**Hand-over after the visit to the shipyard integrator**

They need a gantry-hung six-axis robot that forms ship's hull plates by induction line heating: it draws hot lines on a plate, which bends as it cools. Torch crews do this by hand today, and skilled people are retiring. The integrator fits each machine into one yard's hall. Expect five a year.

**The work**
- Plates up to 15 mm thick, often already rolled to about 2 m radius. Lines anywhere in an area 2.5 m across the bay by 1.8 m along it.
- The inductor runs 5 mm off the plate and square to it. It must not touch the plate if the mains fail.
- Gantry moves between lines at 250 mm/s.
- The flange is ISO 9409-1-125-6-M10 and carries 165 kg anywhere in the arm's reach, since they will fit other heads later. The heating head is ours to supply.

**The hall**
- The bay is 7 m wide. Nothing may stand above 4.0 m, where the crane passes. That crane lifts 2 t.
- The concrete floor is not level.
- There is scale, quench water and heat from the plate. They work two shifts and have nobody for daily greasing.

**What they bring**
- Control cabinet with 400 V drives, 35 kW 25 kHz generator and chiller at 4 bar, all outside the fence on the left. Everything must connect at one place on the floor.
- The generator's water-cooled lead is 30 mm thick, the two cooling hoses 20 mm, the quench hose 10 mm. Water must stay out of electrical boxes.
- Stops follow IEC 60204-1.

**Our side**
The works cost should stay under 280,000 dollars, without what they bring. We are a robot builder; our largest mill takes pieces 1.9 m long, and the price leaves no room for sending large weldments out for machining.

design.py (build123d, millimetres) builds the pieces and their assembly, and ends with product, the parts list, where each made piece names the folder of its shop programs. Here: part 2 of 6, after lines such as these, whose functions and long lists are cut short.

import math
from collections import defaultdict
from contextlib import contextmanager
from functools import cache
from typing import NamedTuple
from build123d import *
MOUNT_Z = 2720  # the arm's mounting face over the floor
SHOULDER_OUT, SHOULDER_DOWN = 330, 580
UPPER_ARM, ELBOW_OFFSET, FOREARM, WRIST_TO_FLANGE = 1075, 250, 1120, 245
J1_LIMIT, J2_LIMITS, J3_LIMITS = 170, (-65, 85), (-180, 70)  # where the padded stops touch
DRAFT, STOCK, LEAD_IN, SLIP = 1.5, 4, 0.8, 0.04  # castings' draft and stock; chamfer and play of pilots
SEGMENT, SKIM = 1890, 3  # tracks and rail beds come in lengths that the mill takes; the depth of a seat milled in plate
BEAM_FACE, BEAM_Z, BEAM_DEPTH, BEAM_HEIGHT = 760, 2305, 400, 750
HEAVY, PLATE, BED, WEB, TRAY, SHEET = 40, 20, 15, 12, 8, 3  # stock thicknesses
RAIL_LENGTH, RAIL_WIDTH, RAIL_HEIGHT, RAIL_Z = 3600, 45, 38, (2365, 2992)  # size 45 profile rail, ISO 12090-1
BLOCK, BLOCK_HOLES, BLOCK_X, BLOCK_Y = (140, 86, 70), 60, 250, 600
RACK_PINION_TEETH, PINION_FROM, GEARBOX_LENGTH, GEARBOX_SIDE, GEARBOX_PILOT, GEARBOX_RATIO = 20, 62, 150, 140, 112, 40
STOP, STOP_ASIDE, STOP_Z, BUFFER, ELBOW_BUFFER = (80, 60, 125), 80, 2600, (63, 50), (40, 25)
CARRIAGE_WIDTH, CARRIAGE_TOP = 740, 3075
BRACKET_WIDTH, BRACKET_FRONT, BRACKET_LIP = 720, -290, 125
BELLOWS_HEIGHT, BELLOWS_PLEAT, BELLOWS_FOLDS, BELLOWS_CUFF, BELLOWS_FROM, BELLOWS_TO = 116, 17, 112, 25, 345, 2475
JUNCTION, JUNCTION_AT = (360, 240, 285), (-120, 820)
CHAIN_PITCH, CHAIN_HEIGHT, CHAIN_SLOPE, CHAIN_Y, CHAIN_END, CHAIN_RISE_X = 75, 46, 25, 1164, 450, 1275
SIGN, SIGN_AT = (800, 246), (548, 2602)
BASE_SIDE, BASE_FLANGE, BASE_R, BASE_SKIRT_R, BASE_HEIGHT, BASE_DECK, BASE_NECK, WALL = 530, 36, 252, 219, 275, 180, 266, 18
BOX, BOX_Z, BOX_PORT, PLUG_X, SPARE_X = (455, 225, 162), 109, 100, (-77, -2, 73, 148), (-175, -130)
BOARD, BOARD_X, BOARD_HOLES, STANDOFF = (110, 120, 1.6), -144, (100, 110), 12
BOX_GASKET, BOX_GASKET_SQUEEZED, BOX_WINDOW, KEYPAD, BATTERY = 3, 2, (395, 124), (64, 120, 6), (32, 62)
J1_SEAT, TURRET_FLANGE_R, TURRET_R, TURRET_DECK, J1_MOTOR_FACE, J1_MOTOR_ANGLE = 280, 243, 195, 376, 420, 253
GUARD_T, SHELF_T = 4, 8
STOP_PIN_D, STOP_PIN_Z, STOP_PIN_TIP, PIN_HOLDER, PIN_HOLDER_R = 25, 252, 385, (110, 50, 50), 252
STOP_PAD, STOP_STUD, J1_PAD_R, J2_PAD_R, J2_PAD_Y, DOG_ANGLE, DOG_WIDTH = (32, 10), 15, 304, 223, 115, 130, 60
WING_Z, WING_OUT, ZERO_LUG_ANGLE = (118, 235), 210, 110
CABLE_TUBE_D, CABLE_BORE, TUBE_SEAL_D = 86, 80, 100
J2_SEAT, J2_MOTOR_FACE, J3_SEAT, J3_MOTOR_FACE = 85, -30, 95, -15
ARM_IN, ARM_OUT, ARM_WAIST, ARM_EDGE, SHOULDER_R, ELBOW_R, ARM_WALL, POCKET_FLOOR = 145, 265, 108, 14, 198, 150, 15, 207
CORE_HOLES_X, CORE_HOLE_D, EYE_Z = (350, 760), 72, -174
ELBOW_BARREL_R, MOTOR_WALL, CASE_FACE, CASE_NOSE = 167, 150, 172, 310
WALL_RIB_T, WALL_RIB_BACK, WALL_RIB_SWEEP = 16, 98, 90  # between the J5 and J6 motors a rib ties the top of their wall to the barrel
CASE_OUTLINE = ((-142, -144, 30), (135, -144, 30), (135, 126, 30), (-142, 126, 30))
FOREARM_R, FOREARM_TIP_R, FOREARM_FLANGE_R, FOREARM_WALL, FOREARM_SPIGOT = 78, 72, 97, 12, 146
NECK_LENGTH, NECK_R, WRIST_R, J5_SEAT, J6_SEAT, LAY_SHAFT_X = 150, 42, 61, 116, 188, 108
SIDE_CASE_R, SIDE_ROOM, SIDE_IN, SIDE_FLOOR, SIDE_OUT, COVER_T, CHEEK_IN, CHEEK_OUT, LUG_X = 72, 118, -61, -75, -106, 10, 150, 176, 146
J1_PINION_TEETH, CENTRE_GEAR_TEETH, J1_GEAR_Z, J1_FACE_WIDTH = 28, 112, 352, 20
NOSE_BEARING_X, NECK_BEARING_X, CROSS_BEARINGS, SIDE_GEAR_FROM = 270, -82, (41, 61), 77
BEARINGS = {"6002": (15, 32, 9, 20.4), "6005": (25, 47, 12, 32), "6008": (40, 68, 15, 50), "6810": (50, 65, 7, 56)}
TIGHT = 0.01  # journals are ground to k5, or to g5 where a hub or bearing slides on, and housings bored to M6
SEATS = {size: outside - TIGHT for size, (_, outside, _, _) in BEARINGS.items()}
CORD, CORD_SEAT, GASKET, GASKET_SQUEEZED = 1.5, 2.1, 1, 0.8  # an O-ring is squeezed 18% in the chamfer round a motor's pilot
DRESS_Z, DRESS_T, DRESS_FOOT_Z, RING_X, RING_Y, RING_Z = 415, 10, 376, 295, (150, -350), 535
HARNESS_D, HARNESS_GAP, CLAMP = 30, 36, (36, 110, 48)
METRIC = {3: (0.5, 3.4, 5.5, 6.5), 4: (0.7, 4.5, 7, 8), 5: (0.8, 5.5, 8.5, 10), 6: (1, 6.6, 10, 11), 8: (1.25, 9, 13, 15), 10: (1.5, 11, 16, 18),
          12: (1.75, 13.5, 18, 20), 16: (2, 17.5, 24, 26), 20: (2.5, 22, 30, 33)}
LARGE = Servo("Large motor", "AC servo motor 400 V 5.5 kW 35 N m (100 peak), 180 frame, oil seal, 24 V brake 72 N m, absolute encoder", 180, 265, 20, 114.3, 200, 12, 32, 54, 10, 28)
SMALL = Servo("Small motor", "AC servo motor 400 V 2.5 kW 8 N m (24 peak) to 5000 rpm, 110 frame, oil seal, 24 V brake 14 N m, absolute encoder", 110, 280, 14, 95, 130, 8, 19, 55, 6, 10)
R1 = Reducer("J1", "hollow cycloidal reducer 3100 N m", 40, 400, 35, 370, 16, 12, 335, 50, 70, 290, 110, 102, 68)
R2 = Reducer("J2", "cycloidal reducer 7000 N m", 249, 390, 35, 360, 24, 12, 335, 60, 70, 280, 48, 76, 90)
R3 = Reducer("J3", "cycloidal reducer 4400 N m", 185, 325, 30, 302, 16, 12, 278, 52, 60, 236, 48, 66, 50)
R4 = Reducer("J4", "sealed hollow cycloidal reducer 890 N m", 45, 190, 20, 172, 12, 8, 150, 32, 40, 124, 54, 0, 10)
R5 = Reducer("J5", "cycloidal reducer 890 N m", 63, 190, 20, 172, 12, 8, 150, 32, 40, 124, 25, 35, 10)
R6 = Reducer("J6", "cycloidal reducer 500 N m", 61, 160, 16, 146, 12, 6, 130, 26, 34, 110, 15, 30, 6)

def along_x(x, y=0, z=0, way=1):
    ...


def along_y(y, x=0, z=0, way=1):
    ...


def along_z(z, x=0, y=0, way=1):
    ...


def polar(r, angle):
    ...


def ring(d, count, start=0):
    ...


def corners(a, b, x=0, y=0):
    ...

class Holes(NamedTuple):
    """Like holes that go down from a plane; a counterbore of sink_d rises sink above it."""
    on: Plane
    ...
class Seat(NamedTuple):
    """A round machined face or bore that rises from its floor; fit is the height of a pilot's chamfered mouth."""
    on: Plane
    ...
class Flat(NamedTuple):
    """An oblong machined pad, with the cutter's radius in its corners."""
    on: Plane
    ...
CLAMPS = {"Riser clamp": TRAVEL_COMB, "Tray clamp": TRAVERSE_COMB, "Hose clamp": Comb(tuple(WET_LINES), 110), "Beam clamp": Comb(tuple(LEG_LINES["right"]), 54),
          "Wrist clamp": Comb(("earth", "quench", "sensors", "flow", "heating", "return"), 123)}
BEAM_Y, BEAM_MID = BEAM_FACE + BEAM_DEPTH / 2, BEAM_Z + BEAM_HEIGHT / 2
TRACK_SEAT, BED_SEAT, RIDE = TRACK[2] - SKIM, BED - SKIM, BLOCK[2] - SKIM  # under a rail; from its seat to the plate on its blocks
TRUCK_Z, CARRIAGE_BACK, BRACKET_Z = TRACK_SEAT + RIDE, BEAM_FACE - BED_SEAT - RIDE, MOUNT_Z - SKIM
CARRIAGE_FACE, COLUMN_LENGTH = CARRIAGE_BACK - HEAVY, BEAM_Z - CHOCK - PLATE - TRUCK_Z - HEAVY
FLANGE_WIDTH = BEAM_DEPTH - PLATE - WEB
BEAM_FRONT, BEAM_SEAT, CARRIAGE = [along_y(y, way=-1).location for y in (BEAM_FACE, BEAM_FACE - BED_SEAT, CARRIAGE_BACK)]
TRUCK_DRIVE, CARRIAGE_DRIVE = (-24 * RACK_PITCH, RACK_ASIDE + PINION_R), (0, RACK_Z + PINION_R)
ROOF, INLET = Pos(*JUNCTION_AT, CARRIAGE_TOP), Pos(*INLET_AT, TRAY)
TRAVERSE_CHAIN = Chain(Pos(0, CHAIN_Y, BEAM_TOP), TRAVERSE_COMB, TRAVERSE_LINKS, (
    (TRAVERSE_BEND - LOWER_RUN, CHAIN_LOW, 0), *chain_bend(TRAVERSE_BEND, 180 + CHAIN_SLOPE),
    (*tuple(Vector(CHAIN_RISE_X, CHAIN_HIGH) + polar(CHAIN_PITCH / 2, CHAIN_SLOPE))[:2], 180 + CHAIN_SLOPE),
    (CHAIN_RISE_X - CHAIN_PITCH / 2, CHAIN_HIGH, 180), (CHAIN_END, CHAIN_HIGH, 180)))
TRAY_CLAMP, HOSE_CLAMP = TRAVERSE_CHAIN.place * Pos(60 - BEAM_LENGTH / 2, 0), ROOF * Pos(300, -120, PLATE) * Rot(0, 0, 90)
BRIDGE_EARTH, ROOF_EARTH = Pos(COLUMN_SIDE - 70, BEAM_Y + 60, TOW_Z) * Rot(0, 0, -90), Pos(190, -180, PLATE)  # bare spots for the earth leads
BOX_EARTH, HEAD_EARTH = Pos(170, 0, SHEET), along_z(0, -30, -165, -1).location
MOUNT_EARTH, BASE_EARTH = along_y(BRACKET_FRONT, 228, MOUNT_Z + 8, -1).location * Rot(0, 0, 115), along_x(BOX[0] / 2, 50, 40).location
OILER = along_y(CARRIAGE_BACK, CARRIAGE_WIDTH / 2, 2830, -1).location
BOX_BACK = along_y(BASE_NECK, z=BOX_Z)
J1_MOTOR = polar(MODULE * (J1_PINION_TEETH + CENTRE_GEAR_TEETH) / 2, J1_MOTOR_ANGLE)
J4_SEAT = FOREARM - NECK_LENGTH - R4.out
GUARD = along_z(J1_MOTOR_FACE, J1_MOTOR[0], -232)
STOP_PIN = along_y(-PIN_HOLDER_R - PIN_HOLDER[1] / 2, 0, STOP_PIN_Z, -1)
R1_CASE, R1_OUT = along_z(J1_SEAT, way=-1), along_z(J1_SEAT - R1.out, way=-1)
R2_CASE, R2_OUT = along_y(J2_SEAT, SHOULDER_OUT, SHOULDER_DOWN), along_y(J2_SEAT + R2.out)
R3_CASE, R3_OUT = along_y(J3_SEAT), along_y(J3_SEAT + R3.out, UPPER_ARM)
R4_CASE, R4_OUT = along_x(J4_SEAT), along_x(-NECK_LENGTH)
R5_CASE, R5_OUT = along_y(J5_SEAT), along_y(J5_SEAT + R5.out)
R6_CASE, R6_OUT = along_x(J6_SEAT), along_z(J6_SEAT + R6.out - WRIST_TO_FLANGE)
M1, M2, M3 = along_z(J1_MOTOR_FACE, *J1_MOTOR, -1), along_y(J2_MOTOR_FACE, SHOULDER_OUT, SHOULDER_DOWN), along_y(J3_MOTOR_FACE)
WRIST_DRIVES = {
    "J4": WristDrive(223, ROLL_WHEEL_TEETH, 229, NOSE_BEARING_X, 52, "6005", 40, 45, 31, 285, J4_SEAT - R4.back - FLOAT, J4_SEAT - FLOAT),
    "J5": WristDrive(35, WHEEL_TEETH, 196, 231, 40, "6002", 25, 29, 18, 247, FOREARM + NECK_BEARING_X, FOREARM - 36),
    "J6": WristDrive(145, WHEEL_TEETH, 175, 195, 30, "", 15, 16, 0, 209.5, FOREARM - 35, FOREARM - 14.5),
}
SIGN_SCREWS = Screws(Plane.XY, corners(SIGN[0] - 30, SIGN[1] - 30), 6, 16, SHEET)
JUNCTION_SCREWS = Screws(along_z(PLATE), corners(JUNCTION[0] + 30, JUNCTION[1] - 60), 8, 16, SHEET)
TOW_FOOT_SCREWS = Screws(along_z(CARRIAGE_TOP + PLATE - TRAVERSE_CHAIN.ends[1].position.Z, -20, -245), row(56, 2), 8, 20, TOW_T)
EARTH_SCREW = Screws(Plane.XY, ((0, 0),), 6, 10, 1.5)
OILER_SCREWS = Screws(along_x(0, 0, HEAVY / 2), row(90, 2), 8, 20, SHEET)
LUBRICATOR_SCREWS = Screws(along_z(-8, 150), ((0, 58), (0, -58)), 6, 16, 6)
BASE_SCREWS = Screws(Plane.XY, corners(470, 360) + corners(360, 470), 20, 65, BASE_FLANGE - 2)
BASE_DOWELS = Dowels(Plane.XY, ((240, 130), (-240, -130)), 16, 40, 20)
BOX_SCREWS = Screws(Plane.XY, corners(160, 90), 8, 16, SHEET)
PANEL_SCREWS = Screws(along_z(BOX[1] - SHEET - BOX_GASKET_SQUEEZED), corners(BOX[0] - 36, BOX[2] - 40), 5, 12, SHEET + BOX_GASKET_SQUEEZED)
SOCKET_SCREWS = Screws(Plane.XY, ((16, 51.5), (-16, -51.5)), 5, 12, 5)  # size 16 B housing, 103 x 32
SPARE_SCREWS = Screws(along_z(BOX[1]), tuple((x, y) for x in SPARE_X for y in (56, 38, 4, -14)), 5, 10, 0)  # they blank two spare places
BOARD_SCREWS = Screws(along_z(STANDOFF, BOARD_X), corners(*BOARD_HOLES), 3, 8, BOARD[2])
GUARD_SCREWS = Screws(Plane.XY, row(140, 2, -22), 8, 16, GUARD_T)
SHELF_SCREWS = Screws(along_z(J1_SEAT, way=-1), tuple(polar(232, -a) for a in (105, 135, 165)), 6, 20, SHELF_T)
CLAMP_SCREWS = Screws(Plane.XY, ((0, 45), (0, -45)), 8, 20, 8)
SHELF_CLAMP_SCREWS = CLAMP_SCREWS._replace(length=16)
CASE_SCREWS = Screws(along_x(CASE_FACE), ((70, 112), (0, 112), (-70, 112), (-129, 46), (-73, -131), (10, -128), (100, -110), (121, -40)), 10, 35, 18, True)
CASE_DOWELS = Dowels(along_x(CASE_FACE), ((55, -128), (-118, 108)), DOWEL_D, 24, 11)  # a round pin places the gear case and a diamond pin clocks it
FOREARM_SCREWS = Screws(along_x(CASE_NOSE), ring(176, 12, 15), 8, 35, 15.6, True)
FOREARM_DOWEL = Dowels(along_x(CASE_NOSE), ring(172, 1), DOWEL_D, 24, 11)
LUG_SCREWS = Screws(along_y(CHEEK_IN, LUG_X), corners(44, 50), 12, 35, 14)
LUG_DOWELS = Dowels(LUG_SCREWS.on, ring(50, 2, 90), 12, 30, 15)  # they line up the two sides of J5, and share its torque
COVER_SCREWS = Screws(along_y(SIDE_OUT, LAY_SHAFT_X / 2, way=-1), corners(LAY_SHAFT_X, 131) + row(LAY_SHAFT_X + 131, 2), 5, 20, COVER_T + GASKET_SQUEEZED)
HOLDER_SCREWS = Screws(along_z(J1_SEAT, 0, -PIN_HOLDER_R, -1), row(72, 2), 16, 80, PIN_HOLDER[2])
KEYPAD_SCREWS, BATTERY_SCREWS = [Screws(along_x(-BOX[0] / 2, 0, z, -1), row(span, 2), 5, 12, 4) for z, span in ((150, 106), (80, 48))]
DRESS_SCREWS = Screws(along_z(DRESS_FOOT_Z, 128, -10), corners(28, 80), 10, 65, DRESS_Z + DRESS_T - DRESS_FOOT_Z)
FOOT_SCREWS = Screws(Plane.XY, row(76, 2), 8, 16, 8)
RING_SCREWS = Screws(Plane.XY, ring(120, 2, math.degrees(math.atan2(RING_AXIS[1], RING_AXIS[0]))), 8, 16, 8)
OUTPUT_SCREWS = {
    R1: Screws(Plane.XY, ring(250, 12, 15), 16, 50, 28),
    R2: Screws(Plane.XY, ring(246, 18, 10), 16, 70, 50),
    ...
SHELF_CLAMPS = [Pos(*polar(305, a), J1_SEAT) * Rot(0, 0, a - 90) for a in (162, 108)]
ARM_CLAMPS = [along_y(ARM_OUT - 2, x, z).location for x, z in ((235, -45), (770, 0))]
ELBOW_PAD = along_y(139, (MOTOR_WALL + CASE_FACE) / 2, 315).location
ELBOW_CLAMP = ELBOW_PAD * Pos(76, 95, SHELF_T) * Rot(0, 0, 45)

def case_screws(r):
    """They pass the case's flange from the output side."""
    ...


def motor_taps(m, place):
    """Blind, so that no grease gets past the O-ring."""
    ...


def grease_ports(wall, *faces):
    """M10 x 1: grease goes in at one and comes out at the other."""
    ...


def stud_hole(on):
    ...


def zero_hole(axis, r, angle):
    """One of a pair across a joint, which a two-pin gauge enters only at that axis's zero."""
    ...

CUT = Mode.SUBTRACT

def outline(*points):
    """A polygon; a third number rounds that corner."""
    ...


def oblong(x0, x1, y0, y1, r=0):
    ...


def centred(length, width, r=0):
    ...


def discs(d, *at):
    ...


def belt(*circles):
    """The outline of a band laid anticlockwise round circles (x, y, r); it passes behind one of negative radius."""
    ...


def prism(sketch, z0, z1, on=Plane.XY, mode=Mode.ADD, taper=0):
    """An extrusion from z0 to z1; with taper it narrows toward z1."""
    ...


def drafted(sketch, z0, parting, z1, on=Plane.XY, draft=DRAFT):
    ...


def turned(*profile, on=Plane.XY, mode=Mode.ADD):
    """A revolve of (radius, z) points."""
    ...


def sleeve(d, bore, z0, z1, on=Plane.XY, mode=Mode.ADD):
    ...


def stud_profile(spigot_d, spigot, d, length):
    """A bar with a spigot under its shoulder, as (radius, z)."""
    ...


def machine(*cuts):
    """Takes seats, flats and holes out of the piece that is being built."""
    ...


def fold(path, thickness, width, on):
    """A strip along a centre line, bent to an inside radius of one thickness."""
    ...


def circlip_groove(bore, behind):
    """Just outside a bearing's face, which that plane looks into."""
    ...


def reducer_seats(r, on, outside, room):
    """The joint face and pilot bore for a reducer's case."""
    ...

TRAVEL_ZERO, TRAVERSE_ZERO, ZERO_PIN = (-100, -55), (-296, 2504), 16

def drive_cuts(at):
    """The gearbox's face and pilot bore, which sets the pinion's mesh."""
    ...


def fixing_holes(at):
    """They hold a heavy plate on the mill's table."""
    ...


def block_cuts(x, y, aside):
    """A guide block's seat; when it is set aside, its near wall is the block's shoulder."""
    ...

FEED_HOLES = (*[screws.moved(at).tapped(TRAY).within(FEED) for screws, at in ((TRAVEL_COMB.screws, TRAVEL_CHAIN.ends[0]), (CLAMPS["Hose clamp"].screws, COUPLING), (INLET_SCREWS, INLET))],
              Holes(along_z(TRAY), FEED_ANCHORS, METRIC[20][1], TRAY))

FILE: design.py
@cache
def make_feed_plate():  # on the floor, under the inlet box and the travel chain
    with BuildPart() as part:
        prism(outline((-350, -710, 10), (275, -710, 10), (275, -50), (235, 0), (235, 1435, 10), (-235, 1435, 10), (-235, 60), (-350, -50)), 0, TRAY)
        prism(oblong(-170, 170, 60, 1340, 20), 0, TRAY, mode=CUT)  # lets water and scale out from under the chain
        machine(*FEED_HOLES)
    return part.part


@cache
def make_diaphragm():
    with BuildPart() as part:
        prism(centred(FLANGE_WIDTH, BEAM_HEIGHT - PLATE - WEB), 0, WEB)
        chamfer(part.edges().filter_by(Axis.Z), 25)
    return part.part


STOP_HOLE = Holes(along_x(0, 0, RIDE + (BED_SEAT + HEAVY) / 2, -1), ((0, 0),), 10, 24, through=False, tap=True)


@cache
def make_end_stop():
    with BuildPart() as part:
        prism(oblong(0, STOP[0], -STOP[1] / 2, STOP[1] / 2), 0, STOP[2])
        machine(STOP_HOLE)
    return part.part


@cache
def make_bellows_frame():
    inner, top = BELLOWS_HEIGHT / 2, BED_SEAT + RIDE
    with BuildPart() as part:
        prism(outline((-inner, top), (inner, top), (inner, 0), (inner + 110, 0), (inner + 110, 15), (inner + 30, top + 20, 10), (-inner, top + 20, 5)), 0, WEB)
    return part.part


@cache
def make_name_plate():
    with BuildPart() as part:
        prism(centred(*SIGN, 8), 0, SHEET)
        machine(SIGN_SCREWS.clear())
    return part.part


CARRIAGE_PLATE = CARRIAGE * Pos(0, BEAM_MID)
CARRIAGE_PINION = (CARRIAGE_DRIVE[0], CARRIAGE_DRIVE[1] - BEAM_MID)
CARRIAGE_CUTS = (fixing_holes(corners(400, 340)), *[cut for z, aside in zip(RAIL_Z, (0, -1)) for x in (-BLOCK_X, BLOCK_X) for cut in block_cuts(x, z - BEAM_MID, aside)], *drive_cuts(CARRIAGE_PINION),
                 Holes(along_z(HEAVY, 0, -BEAM_MID), (TRAVERSE_ZERO,), ZERO_PIN, HEAVY, ream=True), OILER_SCREWS.moved(OILER).tapped().within(CARRIAGE_PLATE))


@cache
def carriage_blank():
    with BuildPart() as part:
        prism(oblong(-CARRIAGE_WIDTH / 2, CARRIAGE_WIDTH / 2, BEAM_Z - BEAM_MID, CARRIAGE_TOP - BEAM_MID, 10), 0, HEAVY)
        prism(discs(GEARBOX_PILOT - 2 * STOCK, CARRIAGE_PINION), 0, HEAVY, mode=CUT)
    return part.part


@cache
def make_carriage_plate():
    with BuildPart() as part:
        add(carriage_blank())
        machine(*CARRIAGE_CUTS)
    return part.part


MOUNT_FACE = along_z(SKIM, way=-1)
MOUNT_CUTS = (fixing_holes(corners(480, 280, 0, 460)), Flat(MOUNT_FACE, BRACKET_WIDTH - 3 * PLATE, BASE_SIDE + 40, SKIM), BASE_SCREWS.moved(MOUNT_FACE.location).tapped(HEAVY - SKIM),
              BASE_DOWELS.moved(MOUNT_FACE.location).under(HEAVY - SKIM))


@cache
def mounting_blank():
    half = BRACKET_WIDTH / 2 - PLATE
    with BuildPart() as part:
        prism(oblong(-half, half, BRACKET_FRONT + PLATE, CARRIAGE_FACE), 0, HEAVY)
        prism(discs(300), 0, HEAVY, mode=CUT)  # hand hole over the J1 screws
    return part.part


@cache
def make_mounting_plate():
    with BuildPart() as part:
        add(mounting_blank())
        machine(*MOUNT_CUTS)
    return part.part


@cache
def make_bracket_side():
    front = BRACKET_FRONT + PLATE
    with BuildPart() as part:
        prism(outline((front, 0), (CARRIAGE_FACE, 0), (CARRIAGE_FACE, 330), (CARRIAGE_FACE - 60, 330, 40), (0, BRACKET_LIP, 40), (front, BRACKET_LIP)), 0, PLATE)
    return part.part


BRACKET_BAR = along_y(BRACKET_FRONT + PLATE, 0, BRACKET_Z, -1).location
TOP_FOOT = along_y(BRACKET_FRONT, 300, MOUNT_Z + 26, -1)
BAR_HOLES = tuple(screws.moved(at).tapped(PLATE).within(BRACKET_BAR) for screws, at in ((FOOT_SCREWS, TOP_FOOT.location), (EARTH_SCREW, MOUNT_EARTH)))


@cache
def make_bracket_front():
    with BuildPart() as part:
        prism(oblong(-BRACKET_WIDTH / 2, BRACKET_WIDTH / 2, 0, BRACKET_LIP), 0, PLATE)
        machine(*BAR_HOLES)
    return part.part


ROOF_HOLES = (JUNCTION_SCREWS.tapped(PLATE), EARTH_SCREW.moved(ROOF_EARTH).tapped(PLATE),
              *[screws.moved(at).tapped(PLATE).within(ROOF) for screws, at in ((TOW_FOOT_SCREWS, TRAVERSE_CHAIN.ends[1]), (CLAMPS["Hose clamp"].screws, HOSE_CLAMP))])


@cache
def make_carriage_roof():  # with the arm that tows the cable chain
    front, tow = CARRIAGE_FACE - JUNCTION_AT[1] - 15, CHAIN_END - JUNCTION_AT[0]
    with BuildPart() as part:
        prism(outline((-215, front, 10), (390, front, 10), (tow, 60, 10), (tow, 140, 10), (-215, 140, 10)), 0, PLATE)
        machine(*ROOF_HOLES)
    return part.part


OILER_FOLD = ((SHEET / 2, HEAVY - 4), (SHEET / 2, -8 - SHEET / 2), (220, -8 - SHEET / 2)), SHEET, 155, Plane.XZ
OILER_CORNER, OILER_OUTLET = 24, Holes(LUBRICATOR_SCREWS.on, ((0, -34),), 22, SHEET)
PRESS_NUTS = {5: (8, 6.5, 4), 6: (10, 8, 5)}  # by thread: flats, collar, height


def nut_holes(screws):
    """Sheet is too thin for a thread, and takes a press nut from behind."""
    return Holes(screws.on, screws.at, PRESS_NUTS[screws.d][1], SHEET)


@cache
def make_lubricator_bracket():
    with BuildPart() as part:
        fold(*OILER_FOLD)
        chamfer(part.edges().filter_by(Axis.Z).group_by(Axis.X)[-1].sort_by(Axis.Y)[-1], OILER_CORNER)
        machine(OILER_SCREWS.clear(), nut_holes(LUBRICATOR_SCREWS), OILER_OUTLET)
    return part.part


# ---------------------------------------------------------------- base and connector box
PIN_AT_STOP = Vector(J1_PAD_R, -STOP_PIN_D / 2 - STOP_PAD[1]).rotate(Axis.Z, 180 - J1_LIMIT)
J1_PADS = [Plane((PIN_AT_STOP.X, side * PIN_AT_STOP.Y, STOP_PIN_Z), (0, 0, 1), (*polar(1, side * (270 - J1_LIMIT)), 0)) for side in (-1, 1)]
BASE_HOLES = (*map(stud_hole, J1_PADS), BASE_DOWELS.over(), zero_hole(along_z(BASE_HEIGHT - 12), BASE_SKIRT_R, 225))
BASE_CUTS = (Flat(along_z(0, 30, way=-1), BASE_SIDE + 84, BASE_SIDE + 30, 9), OUTPUT_SCREWS[R1].moved(R1_OUT.location).clear(6),
             Seat(along_z(R1_OUT.origin.Z), R1.out_d, 9, fit=5), Seat(along_z(R1_OUT.origin.Z + 5), R1.out_d + 24, 4),
             Seat(along_z(BASE_DECK - 1), CABLE_TUBE_D, 31, fit=31), BASE_SCREWS.clear(6),
             Flat(BOX_BACK, BOX[0] + 10, BOX[2] + 70, 8), Seat(BOX_BACK.offset(-30), BOX_PORT, 30, fit=30), BOX_SCREWS.moved(BOX_BACK.location).tapped(30))


@cache
def base_casting():
    """A drum on a square foot; its notched skirt surrounds the J1 reducer's flange."""
    face = R1_OUT.origin.Z + 8
    with BuildPart() as part:
        prism(centred(BASE_SIDE, BASE_SIDE, 45), -STOCK, BASE_FLANGE, taper=DRAFT)
        turned((0, 20), (BASE_R + 8, 20), (BASE_R + 7, BASE_FLANGE + 2), (BASE_R, BASE_FLANGE + 8, 8), (BASE_R - 4, 165, 60), (BASE_R - 18, face - 4, 12),
               (BASE_SKIRT_R + 1, face + 2, 5), (BASE_SKIRT_R - 1, BASE_HEIGHT, 3), (206, BASE_HEIGHT, 3), (204, face, 6), (0, face))
        prism(oblong(-110, 110, 150, BASE_NECK + 5.5, 14), -STOCK, 190, taper=1.1)  # neck for the connector box
        prism(oblong(-27, 27, 150, BASE_R - 2, 10), -STOCK, 206, taper=1.1)  # rib from the neck over the drum's shoulder
        for inner, top in ((-64, 200), (-17, STOP_PIN_Z + 17)):  # rib with the J1 stop, whose flanks carry the pads
            grow = (STOP_PIN_Z + STOCK) * math.tan(math.radians(1.1))
            flank = [PIN_AT_STOP + Vector(along, grow).rotate(Axis.Z, 180 - J1_LIMIT) for along in (inner - grow, 17 + grow)]
            prism(outline(*[(p.X, side * p.Y, 7) for side in (1, -1) for p in flank[::side]]), -STOCK, top, taper=1.1)
        turned((0, -STOCK), (BASE_R - WALL + 2, -STOCK), (BASE_R - WALL - 8, BASE_DECK, 25), (38, BASE_DECK), (38, BASE_HEIGHT), (0, BASE_HEIGHT), mode=CUT)
        prism(oblong(-94, 94, 150, BASE_NECK - WALL, 10), -STOCK, 172, mode=CUT, taper=2)
        for k in range(8):
            prism(Rot(0, 0, 22.5 + 45 * k) * oblong(195, 232, -45, 45), BASE_HEIGHT + 1, face + 14, mode=CUT, taper=4)
    return part.part


@cache
def make_base():
    with BuildPart() as part:
        add(base_casting())
        machine(*BASE_CUTS, *BASE_HOLES)
    return part.part


CABLE_TUBE_LENGTH, DRIVEN_IN = 222, 0.08  # thin-walled pieces are this much over their bores


@cache
def make_cable_tube():  # keeps the harness off the J1 centre gear
    r, bore = (CABLE_TUBE_D + DRIVEN_IN) / 2, CABLE_BORE / 2
    with BuildPart() as part:
        turned((bore, 0), (r - LEAD_IN, 0), (r, 2), (r, CABLE_TUBE_LENGTH - 2), (r - LEAD_IN, CABLE_TUBE_LENGTH), (bore, CABLE_TUBE_LENGTH))
    return part.part


BOX_HALF, BOX_RIM = (BOX[0] - SHEET) / 2, PANEL_SCREWS.on.origin.Z - SHEET
BOX_FOLD = ((-BOX_HALF, BOX_RIM), (-BOX_HALF, SHEET / 2), (BOX_HALF, SHEET / 2), (BOX_HALF, BOX_RIM)), SHEET, BOX[2] - 2 * SHEET, Plane.XZ
BOX_NUTS = (EARTH_SCREW.moved(BOX_EARTH), EARTH_SCREW.moved(BASE_EARTH), KEYPAD_SCREWS, BATTERY_SCREWS)
BOX_HOLES = (*map(nut_holes, BOX_NUTS), Holes(along_z(SHEET, BOARD_X), BOARD_SCREWS.at, 4.2, SHEET))


@cache
def make_connector_box():
    with BuildPart() as part:
        fold(*BOX_FOLD)
        prism(discs(BOX_PORT), 0, SHEET, mode=CUT)
        for screws, d in ((KEYPAD_SCREWS, 14), (BATTERY_SCREWS, BATTERY[0] + 1)):
            prism(discs(d), -SHEET, 0, screws.on, CUT)
        machine(BOX_SCREWS.clear(), *BOX_HOLES)
    return part.part


@cache
def make_connector_roof():
    """Roof and floor are welded on all round."""
    half = BOX[0] / 2
    with BuildPart() as part:
        prism(outline((-half, 0, 2 * SHEET), (half, 0, 2 * SHEET), (half, BOX_RIM), (-half, BOX_RIM)), 0, SHEET)
    return part.part


FRAME_HOLES = nut_holes(PANEL_SCREWS._replace(on=along_z(SHEET)))


@cache
def make_connector_frame():  # the gasket's seat
    with BuildPart() as part:
        prism(centred(BOX[0], BOX[2]), 0, SHEET)
        prism(centred(*BOX_WINDOW, 6), 0, SHEET, mode=CUT)
        machine(FRAME_HOLES)
    return part.part


@cache
def make_panel_gasket():
    with BuildPart() as part:
        prism(centred(BOX[0], BOX[2]), 0, BOX_GASKET)
        prism(centred(*BOX_WINDOW, 6), 0, BOX_GASKET, mode=CUT)
        prism(discs(METRIC[PANEL_SCREWS.d][1], *PANEL_SCREWS.at), 0, BOX_GASKET, mode=CUT)
    return part.part


PANEL = Pos(0, 0, BOX[1] - SHEET)
PANEL_HOLES = (*[nut_holes(SOCKET_SCREWS.moved(Pos(x, 0, SHEET))) for x in PLUG_X], SPARE_SCREWS.tapped(SHEET).within(PANEL))


@cache
def make_connector_panel():
    with BuildPart() as part:
        prism(centred(BOX[0], BOX[2], 2), 0, SHEET)
        for x in PLUG_X:
            prism(oblong(x - 18, x + 18, -43, 43, 3), 0, SHEET, mode=CUT)  # size 16 B cut-out
        machine(PANEL_SCREWS.clear().within(PANEL), *PANEL_HOLES)
    return part.part


@cache
def make_brake_board():
    with BuildPart() as part:
        prism(centred(*BOARD[:2]), 0, BOARD[2])
        prism(discs(3.2, *BOARD_SCREWS.at), 0, BOARD[2], mode=CUT)
    return part.part


# ---------------------------------------------------------------- turret
TURRET_CUTS = (Flat(HOLDER_SCREWS.on, PIN_HOLDER[0] + 70, PIN_HOLDER[1] + 30, 12), *reducer_seats(R1, R1_CASE, 2 * TURRET_FLANGE_R + 8, R1.back + 2),
               case_screws(R1).moved(R1_CASE.location).tapped(), SHELF_SCREWS.tapped(),
               Seat(along_z(TURRET_DECK + 2, way=-1), TUBE_SEAL_D + 16, 6), Seat(along_z(TURRET_DECK + 14, way=-1), TUBE_SEAL_D, 12, fit=12),
               *reducer_seats(R2, R2_CASE, 2 * TURRET_R + 8, R2.back + 2), case_screws(R2).moved(R2_CASE.location).tapped(),
               Flat(along_z(J1_MOTOR_FACE, J1_MOTOR[0], -155), 216, 248, 10),
               Seat(along_z(J1_GEAR_Z - 6, *J1_MOTOR), LARGE.pilot, 74, fit=74, lead=CORD_SEAT), motor_taps(LARGE, M1.location), GUARD_SCREWS.moved(GUARD.location).tapped(),
               Seat(along_y(J2_MOTOR_FACE, SHOULDER_OUT, SHOULDER_DOWN, -1), 280, 6), Seat(along_y(2, SHOULDER_OUT, SHOULDER_DOWN, -1), LARGE.pilot, 32, fit=32, lead=CORD_SEAT),
               motor_taps(LARGE, M2.location), HOLDER_SCREWS.tapped())
TURRET_PORTS = (*grease_ports(35, *[Plane((*polar(TURRET_R - 1, a), J1_GEAR_Z + 6), z_dir=(*polar(1, a), 0)) for a in (130, 310)]),
                *grease_ports(32, *[along_y(J2_MOTOR_FACE, SHOULDER_OUT, SHOULDER_DOWN + z, -1) for z in (-115, 115)]))
TURRET_PAD = along_y(178, 96, 368)
TURRET_HOLES = (zero_hole(along_z(J1_SEAT + 20), TURRET_FLANGE_R, 315), zero_hole(along_y(36, SHOULDER_OUT, SHOULDER_DOWN), TURRET_R - 1, 10),
                Holes(TURRET_PAD, ring(20, 2, 90), 6, 10, through=False, tap=True))
J2_PADS = [Plane(Rot(0, DOG_ANGLE, 0) * along_z(side * DOG_WIDTH / 2, J2_PAD_R, J2_PAD_Y, side).location) for side in (-1, 1)]
EAR = ((-45, 375, 25), (170, 345, 22), (SHOULDER_OUT, SHOULDER_DOWN, TURRET_R - 8), (-30, 500, 40))
EAR_POCKET = ((-160, 416), (236, 416, 8), (148, 500, 100), (112, 570, 100), (112, 720), (-160, 720))

@cache
def turret_casting():
    """A drum round the J1 reducer, with the motor's pad under it and the ear that holds the J2 reducer."""
    shoulder = along_y(0, SHOULDER_OUT, SHOULDER_DOWN)
    with BuildPart() as part:
        drafted(oblong(-260, 260, J1_SEAT - 5.8, J1_SEAT + 47), -250, 0, 250, Plane.XZ, 1)
        sleeve(2 * TURRET_FLANGE_R, 0, 0, TURRET_DECK, mode=Mode.INTERSECT)
        turned((0, J1_SEAT + 38), (TURRET_R + 16, J1_SEAT + 38), (TURRET_R, J1_SEAT + 50, 14), (TURRET_R - 5, TURRET_DECK + 22, 16), (0, TURRET_DECK + 36))
        drafted(oblong(J1_MOTOR[0] - 106, J1_MOTOR[0] + 106, J1_SEAT + 82, J1_MOTOR_FACE + 9.5, 9), -10, 0, 272, Plane.XZ)
        drafted(oblong(J1_MOTOR[0] - 76, J1_MOTOR[0] + 76, J1_SEAT + 30, J1_MOTOR_FACE, 9), -10, 0, 208, Plane.XZ)  # wall round the pinion
        drafted(belt(*EAR), -80, 0, 22, Plane.XZ)
        prism(outline((74, 394), (112, 394), (82, 404, 22), (76, 440)), -60, 130, Plane.YZ)  # blends the ear into the drum
        prism(centred(28, 42, 6), -40, 0, TURRET_PAD, taper=3)  # pad for a fitting
        turned((0, J2_MOTOR_FACE - STOCK), (130, J2_MOTOR_FACE - STOCK), (136, -26), (TURRET_R - 1, -24, 18), (TURRET_R, 0), (TURRET_R - 3, J2_SEAT + STOCK),
               (0, J2_SEAT + STOCK), on=shoulder)
        prism(oblong(-70, 70, J1_SEAT - 7.5, J1_SEAT + 58, 8), 0, PIN_HOLDER_R + 28, Plane.XZ, taper=1.1)  # lug for the stop pin's holder
        for limit, side in zip(J2_LIMITS, (-1, 1)):  # posts that stop the upper arm's dog
            face = DOG_WIDTH / 2 + STOP_PAD[1] - J2_PAD_Y * math.tan(math.radians(DRAFT))
            for inner, top in ((TURRET_R - 20, J2_SEAT - 6), (TURRET_R + 5, J2_PAD_Y + 20)):
                post = Rot(0, 0, DOG_ANGLE - 90 + limit) * oblong(inner, J2_PAD_R + 26, side * face, side * (face + 60), 7)
                drafted(post, -20, 0, top, shoulder)
        prism(outline(*EAR_POCKET), 40, -52, Plane.XZ, CUT, taper=DRAFT)
        turned((0, J1_SEAT - 20), (R1.body_d / 2 - STOCK, J1_SEAT - 20), (R1.body_d / 2 - STOCK, TURRET_DECK, 14), (46, TURRET_DECK), (46, 430), (0, 430), mode=CUT)
        sleeve(LARGE.pilot - 3 * STOCK, 0, J1_GEAR_Z, J1_MOTOR_FACE - 8, along_z(0, *J1_MOTOR), CUT)
        turned((0, 1), (R2.body_d / 2 - STOCK - 2, 1, 10), (R2.body_d / 2 - STOCK + 1, J2_SEAT + 5), (0, J2_SEAT + 5), on=shoulder, mode=CUT)
    return part.part


@cache
def make_turret():
    with BuildPart() as part:
        add(turret_casting())
        machine(*TURRET_CUTS, *TURRET_PORTS, *TURRET_HOLES)
    return part.part


STOP_PIN_PROFILE = stud_profile(STOP_PIN_D - 1 + SLIP, PIN_HOLDER[1], STOP_PIN_D, STOP_PIN_TIP + STOP_PIN.origin.Y)
HOLDER_HOLES = HOLDER_SCREWS.clear(), Holes(STOP_PIN, ((0, 0),), STOP_PIN_D - 1, PIN_HOLDER[1], ream=True)


@cache
def make_stop_pin():
    with BuildPart() as part:
        turned((0, STOP_PIN_PROFILE[0][1]), *STOP_PIN_PROFILE, (0, STOP_PIN_PROFILE[-1][1]))
    return part.part


@cache
def make_pin_holder():
    """Lifts the J1 stop pin clear of the harness, which passes under the base's stop."""
    with BuildPart() as part:
        prism(centred(*PIN_HOLDER[:2]), 0, PIN_HOLDER[2], HOLDER_SCREWS.on)
        machine(*HOLDER_HOLES)
    return part.part


GUARD_FOLD = ((-36, GUARD_T / 2), (0, GUARD_T / 2), (0, 335), (185, 335)), GUARD_T, 204, Plane.YZ


@cache
def make_motor_guard():
    with BuildPart() as part:
        fold(*GUARD_FOLD)
        machine(GUARD_SCREWS.clear())
    return part.part


SHELF = Pos(0, 0, J1_SEAT - SHELF_T)
SHELF_HOLES = tuple(SHELF_CLAMP_SCREWS.moved(at).tapped(SHELF_T).within(SHELF) for at in SHELF_CLAMPS)


@cache
def make_harness_shelf():
    with BuildPart() as part:
        prism(outline((0, 0), (*polar(372, 100), 15), (*polar(368, 118), 60), (*polar(368, 152), 60), (*polar(372, 170), 15)), 0, SHELF_T)
        prism(discs(2 * BASE_SKIRT_R + 6), 0, SHELF_T, mode=CUT)
        machine(SHELF_SCREWS.clear().within(SHELF), *SHELF_HOLES)
    return part.part


# ---------------------------------------------------------------- upper arm
ARM_MID = (ARM_IN + ARM_OUT) / 2
EYE, ELBOW_STOP = along_y(ARM_OUT - 1, 0, EYE_Z), along_z(ARM_WAIST + 11, 870, ARM_MID - 16)
ARM_CUTS = (*[cut for r, x in ((R2, 0), (R3, UPPER_ARM)) for cut in (Seat(along_y(ARM_IN + 3, x, way=-1), r.out_d + 16, 4), Seat(along_y(R2_OUT.origin.Y, x, way=-1), r.out_d, 7, fit=7))],
            *[Seat(along_y(ARM_IN + ARM_WALL + 1, x, way=-1), CORE_HOLE_D, ARM_WALL + 2) for x in CORE_HOLES_X],
            OUTPUT_SCREWS[R2].moved(R2_OUT.location).clear(6), OUTPUT_SCREWS[R3].moved(R3_OUT.location).clear(6),
            *[cut for at in ARM_CLAMPS for cut in (Flat(Plane(at), CLAMP[0] + 10, CLAMP[1] + 10, 12), CLAMP_SCREWS.moved(at).tapped(ARM_WALL + 4))],
            Holes(EYE, ((0, 0),), 10, 20, through=False, tap=True, sink_d=26, sink=2), Holes(ELBOW_STOP, ((0, 0),), 10, 29, tap=True))
ARM_PAD, ARM_BOSS, SPOKE_PAD, ZERO_LUG_R = along_y(ARM_OUT + 3, 490, 34), along_y(ARM_OUT + 3, 932, 86), along_y(ARM_OUT - 10, UPPER_ARM - 60), ELBOW_R + 28
FITTING_PAD = along_x(UPPER_ARM + ELBOW_R + 5, ARM_MID)
# At one end of J3 the elbow's wing lands on the buffer, and at the other its edge meets this pad.
J3_PAD = Plane(Pos(UPPER_ARM, 0, 0) * Rot(0, 90 + J3_LIMITS[1], 0) * along_z(WING_Z[0] - STOP_PAD[1], (MOTOR_WALL + CASE_FACE) / 2, ELBOW_STOP.origin.Y).location)
ARM_HOLES = (*map(stud_hole, (*J2_PADS, J3_PAD)), zero_hole(along_y(ARM_IN + 30), SHOULDER_R, 100), zero_hole(along_y(ARM_IN + 22, UPPER_ARM), ZERO_LUG_R, -ZERO_LUG_ANGLE),
             Holes(ARM_PAD, ((0, 0),), 8, ARM_WALL + 3, tap=True), Holes(FITTING_PAD, ((0, 0),), 10, 12, through=False, tap=True), Holes(FITTING_PAD, corners(18, 36, -22), 4, 8, through=False, tap=True),
             Holes(SPOKE_PAD, ((-28, 0),), 8, 14, through=False, tap=True), Holes(ARM_BOSS, ((0, 0),), 6, 8, through=False, tap=True),
             Holes(along_y(ARM_MID + 14, UPPER_ARM), (polar(ELBOW_R + 14, -ZERO_LUG_ANGLE),), 12, 20, through=False, tap=True))
ARM_ROOM = ((220, 0, 170), (112, -146, 14), (300, -108, 300), (440, -91), (937, -91, 24), (937, 91, 24), (440, 91), (300, 108, 300), (112, 146, 14))


@cache
def arm_casting():
    """A hollow beam that flows into two hubs; the elbow hub has three spokes between its screw pockets."""
    side, elbow, blend = along_y(0), along_y(0, UPPER_ARM), 600
    waist = ARM_WAIST + blend
    shape = belt((0, 0, SHOULDER_R), (470, -waist, -blend), (790, -waist, -blend), (UPPER_ARM, 0, ELBOW_R), (790, waist, -blend), (470, waist, -blend))
    with BuildPart() as part:
        drafted(shape, ARM_IN, ARM_MID, ARM_OUT, side)
        fillet([e for k in (0, -1) for e in part.faces().sort_by(Axis.Y)[k].edges()], ARM_EDGE)
        drafted(Rot(0, 0, -ZERO_LUG_ANGLE) * oblong(ELBOW_R - 20, ZERO_LUG_R, -26, 26, 6), ARM_IN + 8, ARM_MID, ARM_MID + 14, elbow)
        drafted(oblong(ELBOW_R - 18, ELBOW_R + 5, -32, 32, 4), ARM_IN + 18, ARM_MID, ARM_MID + 20, elbow)  # pad for a fitting
        dog = DOG_WIDTH / 2 + (ARM_MID - J2_PAD_Y) * math.tan(math.radians(DRAFT))
        for inner, reach in ((SHOULDER_R - 30, ARM_IN + 8), (SHOULDER_R + 2, J2_PAD_Y - 20)):  # the J2 stop's dog
            drafted(Rot(0, 0, DOG_ANGLE) * oblong(inner, J2_PAD_R + 21, -dog, dog, 6), reach, ARM_MID, ARM_MID + 30, side)
        drafted(oblong(-24, 24, -50, 0.4, 6), ARM_IN + 22 - ARM_MID, 0, 8, Plane((J3_PAD.origin.X, ARM_MID, J3_PAD.origin.Z), -J3_PAD.x_dir, (0, 1, 0)))
        prism(centred(50, 46, 6), -5, 0, ARM_PAD, taper=10)
        prism(discs(24), -5, 0, ARM_BOSS, taper=10)
        drafted(oblong(830, 900, -ELBOW_STOP.origin.Z - 0.3, 0, 6), ARM_IN + 18, ARM_MID, ARM_MID + 10, side)
        prism(outline(*ARM_ROOM), ARM_IN + ARM_WALL, ARM_OUT - ARM_WALL, side, CUT)
        prism(discs(CORE_HOLE_D - 2 * STOCK, *[(x, 0) for x in CORE_HOLES_X]), ARM_IN - 1, ARM_MID, side, CUT)
        turned((0, ARM_OUT + 1), (163, ARM_OUT + 1), (156, POCKET_FLOOR, 8), (100, POCKET_FLOOR, 6), (88, ARM_OUT - 10, 8), (0, ARM_OUT - 6), on=side, mode=CUT)
        turned((0, ARM_IN - 1), (92, ARM_IN - 1), (68, ARM_OUT - 30, 12), (0, ARM_OUT - 30), on=side, mode=CUT)
        turned((0, ARM_OUT + 1), (130, ARM_OUT + 1), (128, ARM_OUT - 14, 4), (0, ARM_OUT - 14), on=elbow, mode=CUT)
        turned((0, ARM_IN - 1), (70, ARM_IN - 1), (62, ARM_MID - 8, 12), (0, ARM_MID - 8), on=elbow, mode=CUT)
        pocket = spoke_pocket()
        for angle in (0, 120, 240):
            prism(Rot(0, 0, angle) * pocket, ARM_OUT - 13, POCKET_FLOOR, elbow, CUT, taper=4)
        prism(centred(100, 30, 5), -6, 0, SPOKE_PAD, taper=10)
    return part.part


def spoke_pocket():
    with BuildSketch() as sketch:
        Circle(122)
        add(outline((24, 0), (24 + 100, -100 * math.sqrt(3)), (24 + 100, 100 * math.sqrt(3))), mode=Mode.INTERSECT)
        fillet(sketch.vertices(), 12)
    return sketch.sketch


@cache
def make_upper_arm():
    with BuildPart() as part:
        add(arm_casting())
        machine(*ARM_CUTS, *ARM_HOLES)
    return part.part


# ---------------------------------------------------------------- elbow, gear case and forearm
ON_FOREARM, ELBOW_PARTING = Pos(0, 0, ELBOW_OFFSET), 64
MOTOR_FLAT = 116
MOTOR_FLAT_Y = (WALL_RIB_T + MOTOR_FLAT) / 2 + 1
CASE_TAPS = CASE_SCREWS.moved(ON_FOREARM).tapped()
ELBOW_CUTS = (*reducer_seats(R3, R3_CASE, 2 * ELBOW_BARREL_R + 4, R3.back + 2), case_screws(R3).moved(R3_CASE.location).tapped(),
              Flat(Plane(ELBOW_PAD), CLAMP[0] + 10, CLAMP[1] + 14, 8), CLAMP_SCREWS.moved(ELBOW_PAD).tapped(), CASE_DOWELS.moved(ON_FOREARM).under(),
              Flat(along_y(J3_MOTOR_FACE, way=-1), 200, 200, 6), Seat(along_y(22, way=-1), LARGE.pilot, 37, fit=37, lead=CORD_SEAT), motor_taps(LARGE, M3.location),
              Flat(along_x(CASE_FACE, -3, 241), 300, 296, 10), CASE_TAPS._replace(at=CASE_TAPS.at[:3]), CASE_TAPS._replace(at=CASE_TAPS.at[3:], depth=33),
              *[Flat(along_x(MOTOR_WALL, side * MOTOR_FLAT_Y, 296, -1), MOTOR_FLAT, 118, 8) for side in (-1, 1)], Flat(along_x(MOTOR_WALL, -74, 196, -1), 120, 146, 8),
              *[Seat(along_x(CASE_FACE + 1, d.motor.origin.Y, d.motor.origin.Z + ELBOW_OFFSET, -1), SMALL.pilot, 23, fit=23, lead=CORD_SEAT) for d in WRIST_DRIVES.values()],
              Flat(DRESS_SCREWS.on, 76, 130, 8), DRESS_SCREWS.tapped(22))
WRIST_MOTOR_TAPS = [motor_taps(SMALL, ON_FOREARM * d.motor.location) for d in WRIST_DRIVES.values()]
ELBOW_PORTS = grease_ports(20, *[along_y(4, x, way=-1) for x in (-106, 106)])
ELBOW_RECESS = Holes(along_x(CASE_FACE, 0, ELBOW_OFFSET), ((0, 0),), 22, 6, through=False)  # clears the J6 shaft's end screw
ELBOW_ZERO = zero_hole(along_y(J3_SEAT - 16), ZERO_LUG_R + 4, -90 - ZERO_LUG_ANGLE)


@cache
def elbow_casting():
    """A barrel round the J3 reducer, and a ribbed web to the wall that carries the three wrist motors."""
    parting = -ELBOW_PARTING
    with BuildPart() as part:
        turned((0, 4), (116, 4, 12), (149, 32, 16), (150, 56, 4), (ELBOW_BARREL_R - 0.5, 57, 5), (ELBOW_BARREL_R, ELBOW_PARTING), (ELBOW_BARREL_R - 1, J3_SEAT + STOCK),
               (0, J3_SEAT + STOCK), on=along_y(0))
        prism(centred(196, 196, 16), 24, J3_MOTOR_FACE - STOCK, along_y(0), taper=3)
        drafted(outline((-70, 130), (160, 20), (160, 220), (60, 220, 40)), -86, parting, -4, Plane.XZ)
        drafted(outline((MOTOR_WALL - 7, 100, 8), (CASE_FACE + 5.5, 100, 7), (CASE_FACE + 5.5, DRESS_FOOT_Z + 6, 7), (96, DRESS_FOOT_Z + 6, 7), (96, 356, 7), (MOTOR_WALL - 7, 356, 2)),
                -137, parting, 144, Plane.XZ, 1)
        prism(outline((MOTOR_WALL, 90), (MOTOR_WALL, DRESS_FOOT_Z - 8), (WALL_RIB_BACK, DRESS_FOOT_Z - 8), (WALL_RIB_BACK, 244, WALL_RIB_SWEEP), (36, 201, 5), (36, 90)),
              -WALL_RIB_T / 2, WALL_RIB_T / 2, Plane.XZ, taper=DRAFT)
        prism(centred(26, CLAMP[1], 6), -10, STOCK, Plane(ELBOW_PAD), taper=DRAFT)  # pad for the clamp plate
        grow = (ELBOW_STOP.origin.Y - ELBOW_PARTING) * math.tan(math.radians(1.1))
        strike = ELBOW_STOP.origin.Z + ELBOW_BUFFER[1]
        drafted(oblong(strike - grow, CASE_FACE + 1, WING_Z[0] - grow, WING_Z[1], 7), -WING_OUT, parting, 0, Plane.XZ, 1.1)  # wing for the J3 stops
        drafted(Rot(0, 0, -90 - ZERO_LUG_ANGLE) * oblong(150, ZERO_LUG_R + 4, -16, 16, 4), 57, ELBOW_PARTING, J3_SEAT - 3, along_y(0))
        for face, floor, front, foot in ((-87, parting - 1, 122, 130), (WALL_RIB_T / 2 + 1, parting + 14, WALL_RIB_BACK - 2, 142)):
            prism(outline((22, 178, 5), (front, foot, 8), (front, 204, 10), (66, 204, 12)), face, floor, Plane.XZ, CUT, taper=2)
        turned((0, 21), (114, 21, 8), (R3.body_d / 2 - STOCK - 1, 39, 8), (R3.body_d / 2 - STOCK + 1, J3_SEAT + 5), (0, J3_SEAT + 5), on=along_y(0), mode=CUT)
    return part.part


@cache
def make_elbow_housing():
    with BuildPart() as part:
        add(elbow_casting())
        machine(*ELBOW_CUTS, *WRIST_MOTOR_TAPS, *ELBOW_PORTS, ELBOW_RECESS, ELBOW_ZERO)
    return part.part


CLAMP_PLATE_HOLES = SHELF_CLAMP_SCREWS.moved(ELBOW_CLAMP).tapped(SHELF_T).within(ELBOW_PAD)


@cache
def make_clamp_plate():
    """Carries the elbow's harness clamp ahead of the wing, where the upper arm never comes."""
    eyes = [tuple(CLAMP_PLATE_HOLES.on.from_local_coords(at))[:2] for at in CLAMP_PLATE_HOLES.at]
    with BuildPart() as part:
        prism(belt(*[(*at, 15) for at in CLAMP_SCREWS.at], *[(*at, 20) for at in eyes[::-1]], (4, 87, -12)), 0, SHELF_T)
        machine(CLAMP_SCREWS.clear(), CLAMP_PLATE_HOLES)
    return part.part


CASE_CUTS = (Flat(along_x(CASE_FACE, -3, -9, -1), 300, 296, 6),
             Seat(along_x(CASE_NOSE), 2 * FOREARM_FLANGE_R + 8, 6), Seat(along_x(CASE_NOSE - 7), FOREARM_SPIGOT, 7, fit=7),
             Seat(along_x(NOSE_BEARING_X + 16), 90, 6), Seat(along_x(NOSE_BEARING_X), SEATS["6008"], 16, fit=16), Seat(along_x(NOSE_BEARING_X - 10), 60, 10),
             CASE_SCREWS.clear(6), CASE_DOWELS.over(18), FOREARM_SCREWS.tapped(), FOREARM_DOWEL.under())
CASE_PORTS = grease_ports(18, along_x(262, -82, -76), Plane((215, *polar(FOREARM_FLANGE_R + 3, -45)), z_dir=(0, 1, -1)))


def gear_room(wall):
    return belt(*[(*tuple(WRIST_DRIVES[j].motor.origin)[1:], 36 + wall) for j in ("J5", "J6", "J4")], (6, -6, 77 + wall))


@cache
def case_casting():
    """A bell over the three spur pairs, with a nose for the forearm."""
    axis = along_x(0)
    with BuildPart() as part:
        prism(gear_room(11), CASE_FACE, 261, axis, taper=DRAFT)
        fillet(part.faces().sort_by(Axis.X)[-1].edges(), 18)
        prism(discs(24, (-82, -76)), 240, 262, axis, taper=3)  # boss for the grease plug
        prism(outline(*CASE_OUTLINE), CASE_FACE - STOCK, CASE_FACE + 18, axis, taper=DRAFT)
        turned((0, CASE_FACE), (FOREARM_FLANGE_R + 4, CASE_FACE), (FOREARM_FLANGE_R, CASE_NOSE + STOCK), (69, CASE_NOSE + STOCK), (67, NOSE_BEARING_X + 20, 6),
               (0, NOSE_BEARING_X + 20), on=axis)
        prism(gear_room(0), CASE_FACE - STOCK - 1, 248, axis, CUT, taper=2)
        turned((0, 240), (74, 240), (66, NOSE_BEARING_X - 8, 8), (26, NOSE_BEARING_X - 8), (26, CASE_NOSE), (0, CASE_NOSE), on=axis, mode=CUT)
    return part.part


@cache
def make_gear_case():
    with BuildPart() as part:
        add(case_casting())
        machine(*CASE_CUTS, *CASE_PORTS)
    return part.part


FOREARM_CUTS = (*reducer_seats(R4, R4_CASE, 2 * FOREARM_FLANGE_R + 20, R4.back + 2),
                Seat(along_x(CASE_NOSE - 6, way=-1), 2 * FOREARM_FLANGE_R + 10, 10), Seat(along_x(CASE_NOSE, way=-1), 2 * FOREARM_FLANGE_R + 10, 6, fit=6, spigot=FOREARM_SPIGOT - SLIP),
                FOREARM_SCREWS.clear(), FOREARM_DOWEL.over(FOREARM_SCREWS.clear().depth), case_screws(R4).moved(R4_CASE.location).tapped(),
                Seat(FOREARM_SCREWS.clear().on, 2 * FOREARM_FLANGE_R + 10, 12, spigot=2 * FOREARM_R + 3, behind=True))
FOREARM_ZERO = zero_hole(along_x(J4_SEAT - 12), FOREARM_FLANGE_R + 1, 90)


@cache
def forearm_casting():
    """A tapered tube that swells round the J4 reducer."""
    r0, r1, big, wall = FOREARM_R, FOREARM_TIP_R, FOREARM_FLANGE_R, FOREARM_WALL
    with BuildPart() as part:
        turned((r0 - wall, CASE_NOSE - 10), (big, CASE_NOSE - 8), (big, CASE_NOSE + 17, 3), (r0, CASE_NOSE + 18, 8), (r1, J4_SEAT - 130, 80), (big + 1, J4_SEAT - 50, 50),
               (big + 1, J4_SEAT + 3), (R4.body_d / 2 - STOCK, J4_SEAT + STOCK), (R4.body_d / 2 - STOCK, J4_SEAT - 60, 20), (r1 - wall, J4_SEAT - 120, 60), on=along_x(0))
    return part.part


@cache
def make_forearm():
    with BuildPart() as part:
        add(forearm_casting())
        machine(*FOREARM_CUTS, FOREARM_ZERO)
    return part.part


DRESS = Pos(0, 0, DRESS_Z)
RING_FEET = [along_z(DRESS_Z + DRESS_T, RING_X, y) for y in RING_Y]
DRESS_HOLES = tuple(RING_SCREWS.moved(foot.location).tapped(DRESS_T).within(DRESS) for foot in RING_FEET)


@cache
def make_dress_plate():
    with BuildPart() as part:
        prism(outline((98, -68, 6), (160, -68), (225, -190), (225, -402, 6), (365, -402, 6), (365, 202, 6), (225, 202, 6), (225, 130), (160, 48), (98, 48, 6)), 0, DRESS_T)
        machine(DRESS_SCREWS.clear().within(DRESS), *DRESS_HOLES)
    return part.part


POST = (60, 110, DRESS_Z - DRESS_FOOT_Z)
POST_HOLES = Holes(along_z(POST[2]), DRESS_SCREWS.at, METRIC[DRESS_SCREWS.d][1], POST[2])


@cache
def make_dress_post():
    with BuildPart() as part:
        prism(centred(*POST[:2]), 0, POST[2])
        machine(POST_HOLES)
    return part.part


@cache
def make_dress_rib():
    with BuildPart() as part:
        prism(outline((0, 0), (140, 0), (140, 4), (8, POST[2] - 8), (0, POST[2] - 8)), 0, TRAY)
    return part.part


# ---------------------------------------------------------------- wrist
def cross_bore(x, mouth):
    """The seat of a cross shaft's two bearings, between a lip and a circlip."""
    depth, (_, d, width, _) = -mouth - CROSS_BEARINGS[0], BEARINGS["6002"]
    return (Seat(along_y(-CROSS_BEARINGS[0], x, way=-1), SEATS["6002"], depth, fit=depth), Seat(along_y(-22, x, way=-1), 28, CROSS_BEARINGS[0] - 22),
            circlip_groove(d, along_y(-CROSS_BEARINGS[1] - width, x)))


WRIST_CUTS = (*reducer_seats(R5, R5_CASE, R5.flange_d + 20, R5.back + 2), case_screws(R5).moved(R5_CASE.location).tapped(),
              Seat(along_x(-NECK_LENGTH - 6, way=-1), 150, 10), Seat(along_x(-NECK_LENGTH, way=-1), R4.out_d, 6, fit=6),
              Seat(along_x(NECK_BEARING_X - 7, way=-1), 62, 61), Seat(along_x(NECK_BEARING_X + 12, way=-1), SEATS["6005"], 19, fit=19), Seat(along_x(-44, way=-1), 43, 26),
              circlip_groove(BEARINGS["6005"][1], along_x(NECK_BEARING_X)), OUTPUT_SCREWS[R4].moved(R4_OUT.location).tapped(),
              Seat(along_y(-74, way=-1), 70, 8), Seat(along_y(-65, way=-1), 94, 9, fit=9, spigot=BEARINGS["6810"][0] + TIGHT), Seat(along_y(-58, way=-1), 130, 7, spigot=55), *cross_bore(0, -74))
WRIST_PORTS = grease_ports(13, *[along_z(side * WRIST_R, way=side) for side in (-1, 1)], along_x(WRIST_R))
WRIST_ZEROS = zero_hole(along_x(6 - NECK_LENGTH), 71, 90), zero_hole(along_y(J5_SEAT - 12), R5.flange_d / 2 + 1, 180)


@cache
def wrist_casting():
    """A neck from the J4 output into a barrel that holds the mitre gears and the J5 reducer."""
    big = R5.flange_d / 2 + 1
    with BuildPart() as ends:
        drafted(oblong(-NECK_LENGTH - 11, 110, -78.5, J5_SEAT + 5), -100, 0, 100)
    with BuildPart() as part:
        turned((0, -80), (30, -80), (32, -63), (WRIST_R, -59, 10), (WRIST_R, 48, 6), (big, 58, 10), (big, J5_SEAT + 8), (0, J5_SEAT + 8), on=along_y(0))
        turned((0, -NECK_LENGTH - 13), (71, -NECK_LENGTH - 13), (71, -136, 8), (58, -112, 20), (NECK_R, -92, 25), (NECK_R, 0), (0, 0), on=Plane((0, 0, 0), (0, 0, 1), (1, 0, 0)))
        add(ends, mode=Mode.INTERSECT)
        turned((0, -37), (50, -37, 6), (50, 69, 5), (R5.body_d / 2 - STOCK, 69, 5), (R5.body_d / 2 - STOCK, J5_SEAT + 12), (0, J5_SEAT + 12), on=along_y(0), mode=CUT)
        sleeve(36, 0, -NECK_LENGTH - 16, 0, along_x(0), CUT)
    return part.part


@cache
def make_wrist_housing():
    with BuildPart() as part:
        add(wrist_casting())
        machine(*WRIST_CUTS, *WRIST_PORTS, *WRIST_ZEROS)
    return part.part


SWING_CUTS = (*reducer_seats(R6, R6_CASE, R6.flange_d + 12, R6.back + 13), Seat(along_x(118), 78, 31), Seat(along_x(84, -13), 52, 34), case_screws(R6).moved(R6_CASE.location).tapped(),
              Flat(COVER_SCREWS.on, LAY_SHAFT_X + 2 * SIDE_CASE_R + 8, 2 * SIDE_CASE_R + 8, 6),
              *[Seat(along_y(SIDE_FLOOR, x, way=-1), SIDE_ROOM, SIDE_FLOOR - SIDE_OUT) for x in (0, LAY_SHAFT_X)],
              Seat(along_y(-65, way=-1), SEATS["6810"], 10, fit=10), Seat(along_y(SIDE_IN + 1, way=-1), 60, 5), *cross_bore(LAY_SHAFT_X, SIDE_FLOOR), COVER_SCREWS.tapped(),
              Flat(LUG_SCREWS.on, 84, 92, 6), LUG_SCREWS.tapped(), LUG_DOWELS.under())
SWING_PORTS = grease_ports(19, *[along_z(side * (R6.flange_d / 2 + 2), 155, way=side) for side in (-1, 1)])
SWING_ZERO = zero_hole(along_x(J6_SEAT - 10), R6.flange_d / 2 + 2, 90)


def side_case_outline():
    return belt((0, 0, SIDE_CASE_R), (LAY_SHAFT_X, 0, SIDE_CASE_R))


@cache
def swing_casting():
    """The J6 housing, with the side train's case on one hand and the lug for the cheek on the other."""
    big = R6.flange_d / 2 + 2
    with BuildPart() as part:
        drafted(oblong(-90, 200, SIDE_OUT - 5, SIDE_IN), -80, 0, 80)
        prism(side_case_outline(), SIDE_OUT - 10, 0, along_y(0), Mode.INTERSECT)
        turned((0, SIDE_IN - 8), (44, SIDE_IN - 8), (44, 42, 14), (0, 45), on=along_y(0, LAY_SHAFT_X))
        turned((0, 100), (38, 104), (big, 139, 12), (big, J6_SEAT + 3), (0, J6_SEAT + 8), on=along_x(0))
        drafted(oblong(LUG_X - 34, LUG_X + 34, 30, CHEEK_IN + 5), -38, 0, 38)
        turned((0, 122), (34, 122, 6), (34, 153), (R6.body_d / 2 - STOCK, 153, 4), (R6.body_d / 2 - STOCK, J6_SEAT + 10), (0, J6_SEAT + 10), on=along_x(0), mode=CUT)
    return part.part


@cache
def make_swing_body():
    with BuildPart() as part:
        add(swing_casting())
        machine(*SWING_CUTS, *SWING_PORTS, SWING_ZERO)
    return part.part


CHEEK_PARTING = CHEEK_IN + 6
CHEEK_CUTS = (Flat(along_y(CHEEK_IN, 46, way=-1), 286, 186, 7), Seat(along_y(R5_OUT.origin.Y, way=-1), R5.out_d, 6, fit=6),
              OUTPUT_SCREWS[R5].moved(R5_OUT.location).clear(10), LUG_SCREWS.clear(13), LUG_DOWELS.over())
CHEEK_ZERO = zero_hole(along_y(CHEEK_PARTING + 6), R5.flange_d / 2 + 1, 180)


@cache
def cheek_casting():
    with BuildPart() as part:
        for ledge, face in ((0, CHEEK_OUT), (7, CHEEK_IN - STOCK)):
            prism(belt((0, 0, R5.flange_d / 2 + 1 - ledge), *[(LUG_X + 18, z, 24 - ledge) for z in (-22, 22)]), CHEEK_PARTING, face, along_y(0), taper=3)
        fillet(part.faces().sort_by(Axis.Y)[-1].edges(), 8)
    return part.part
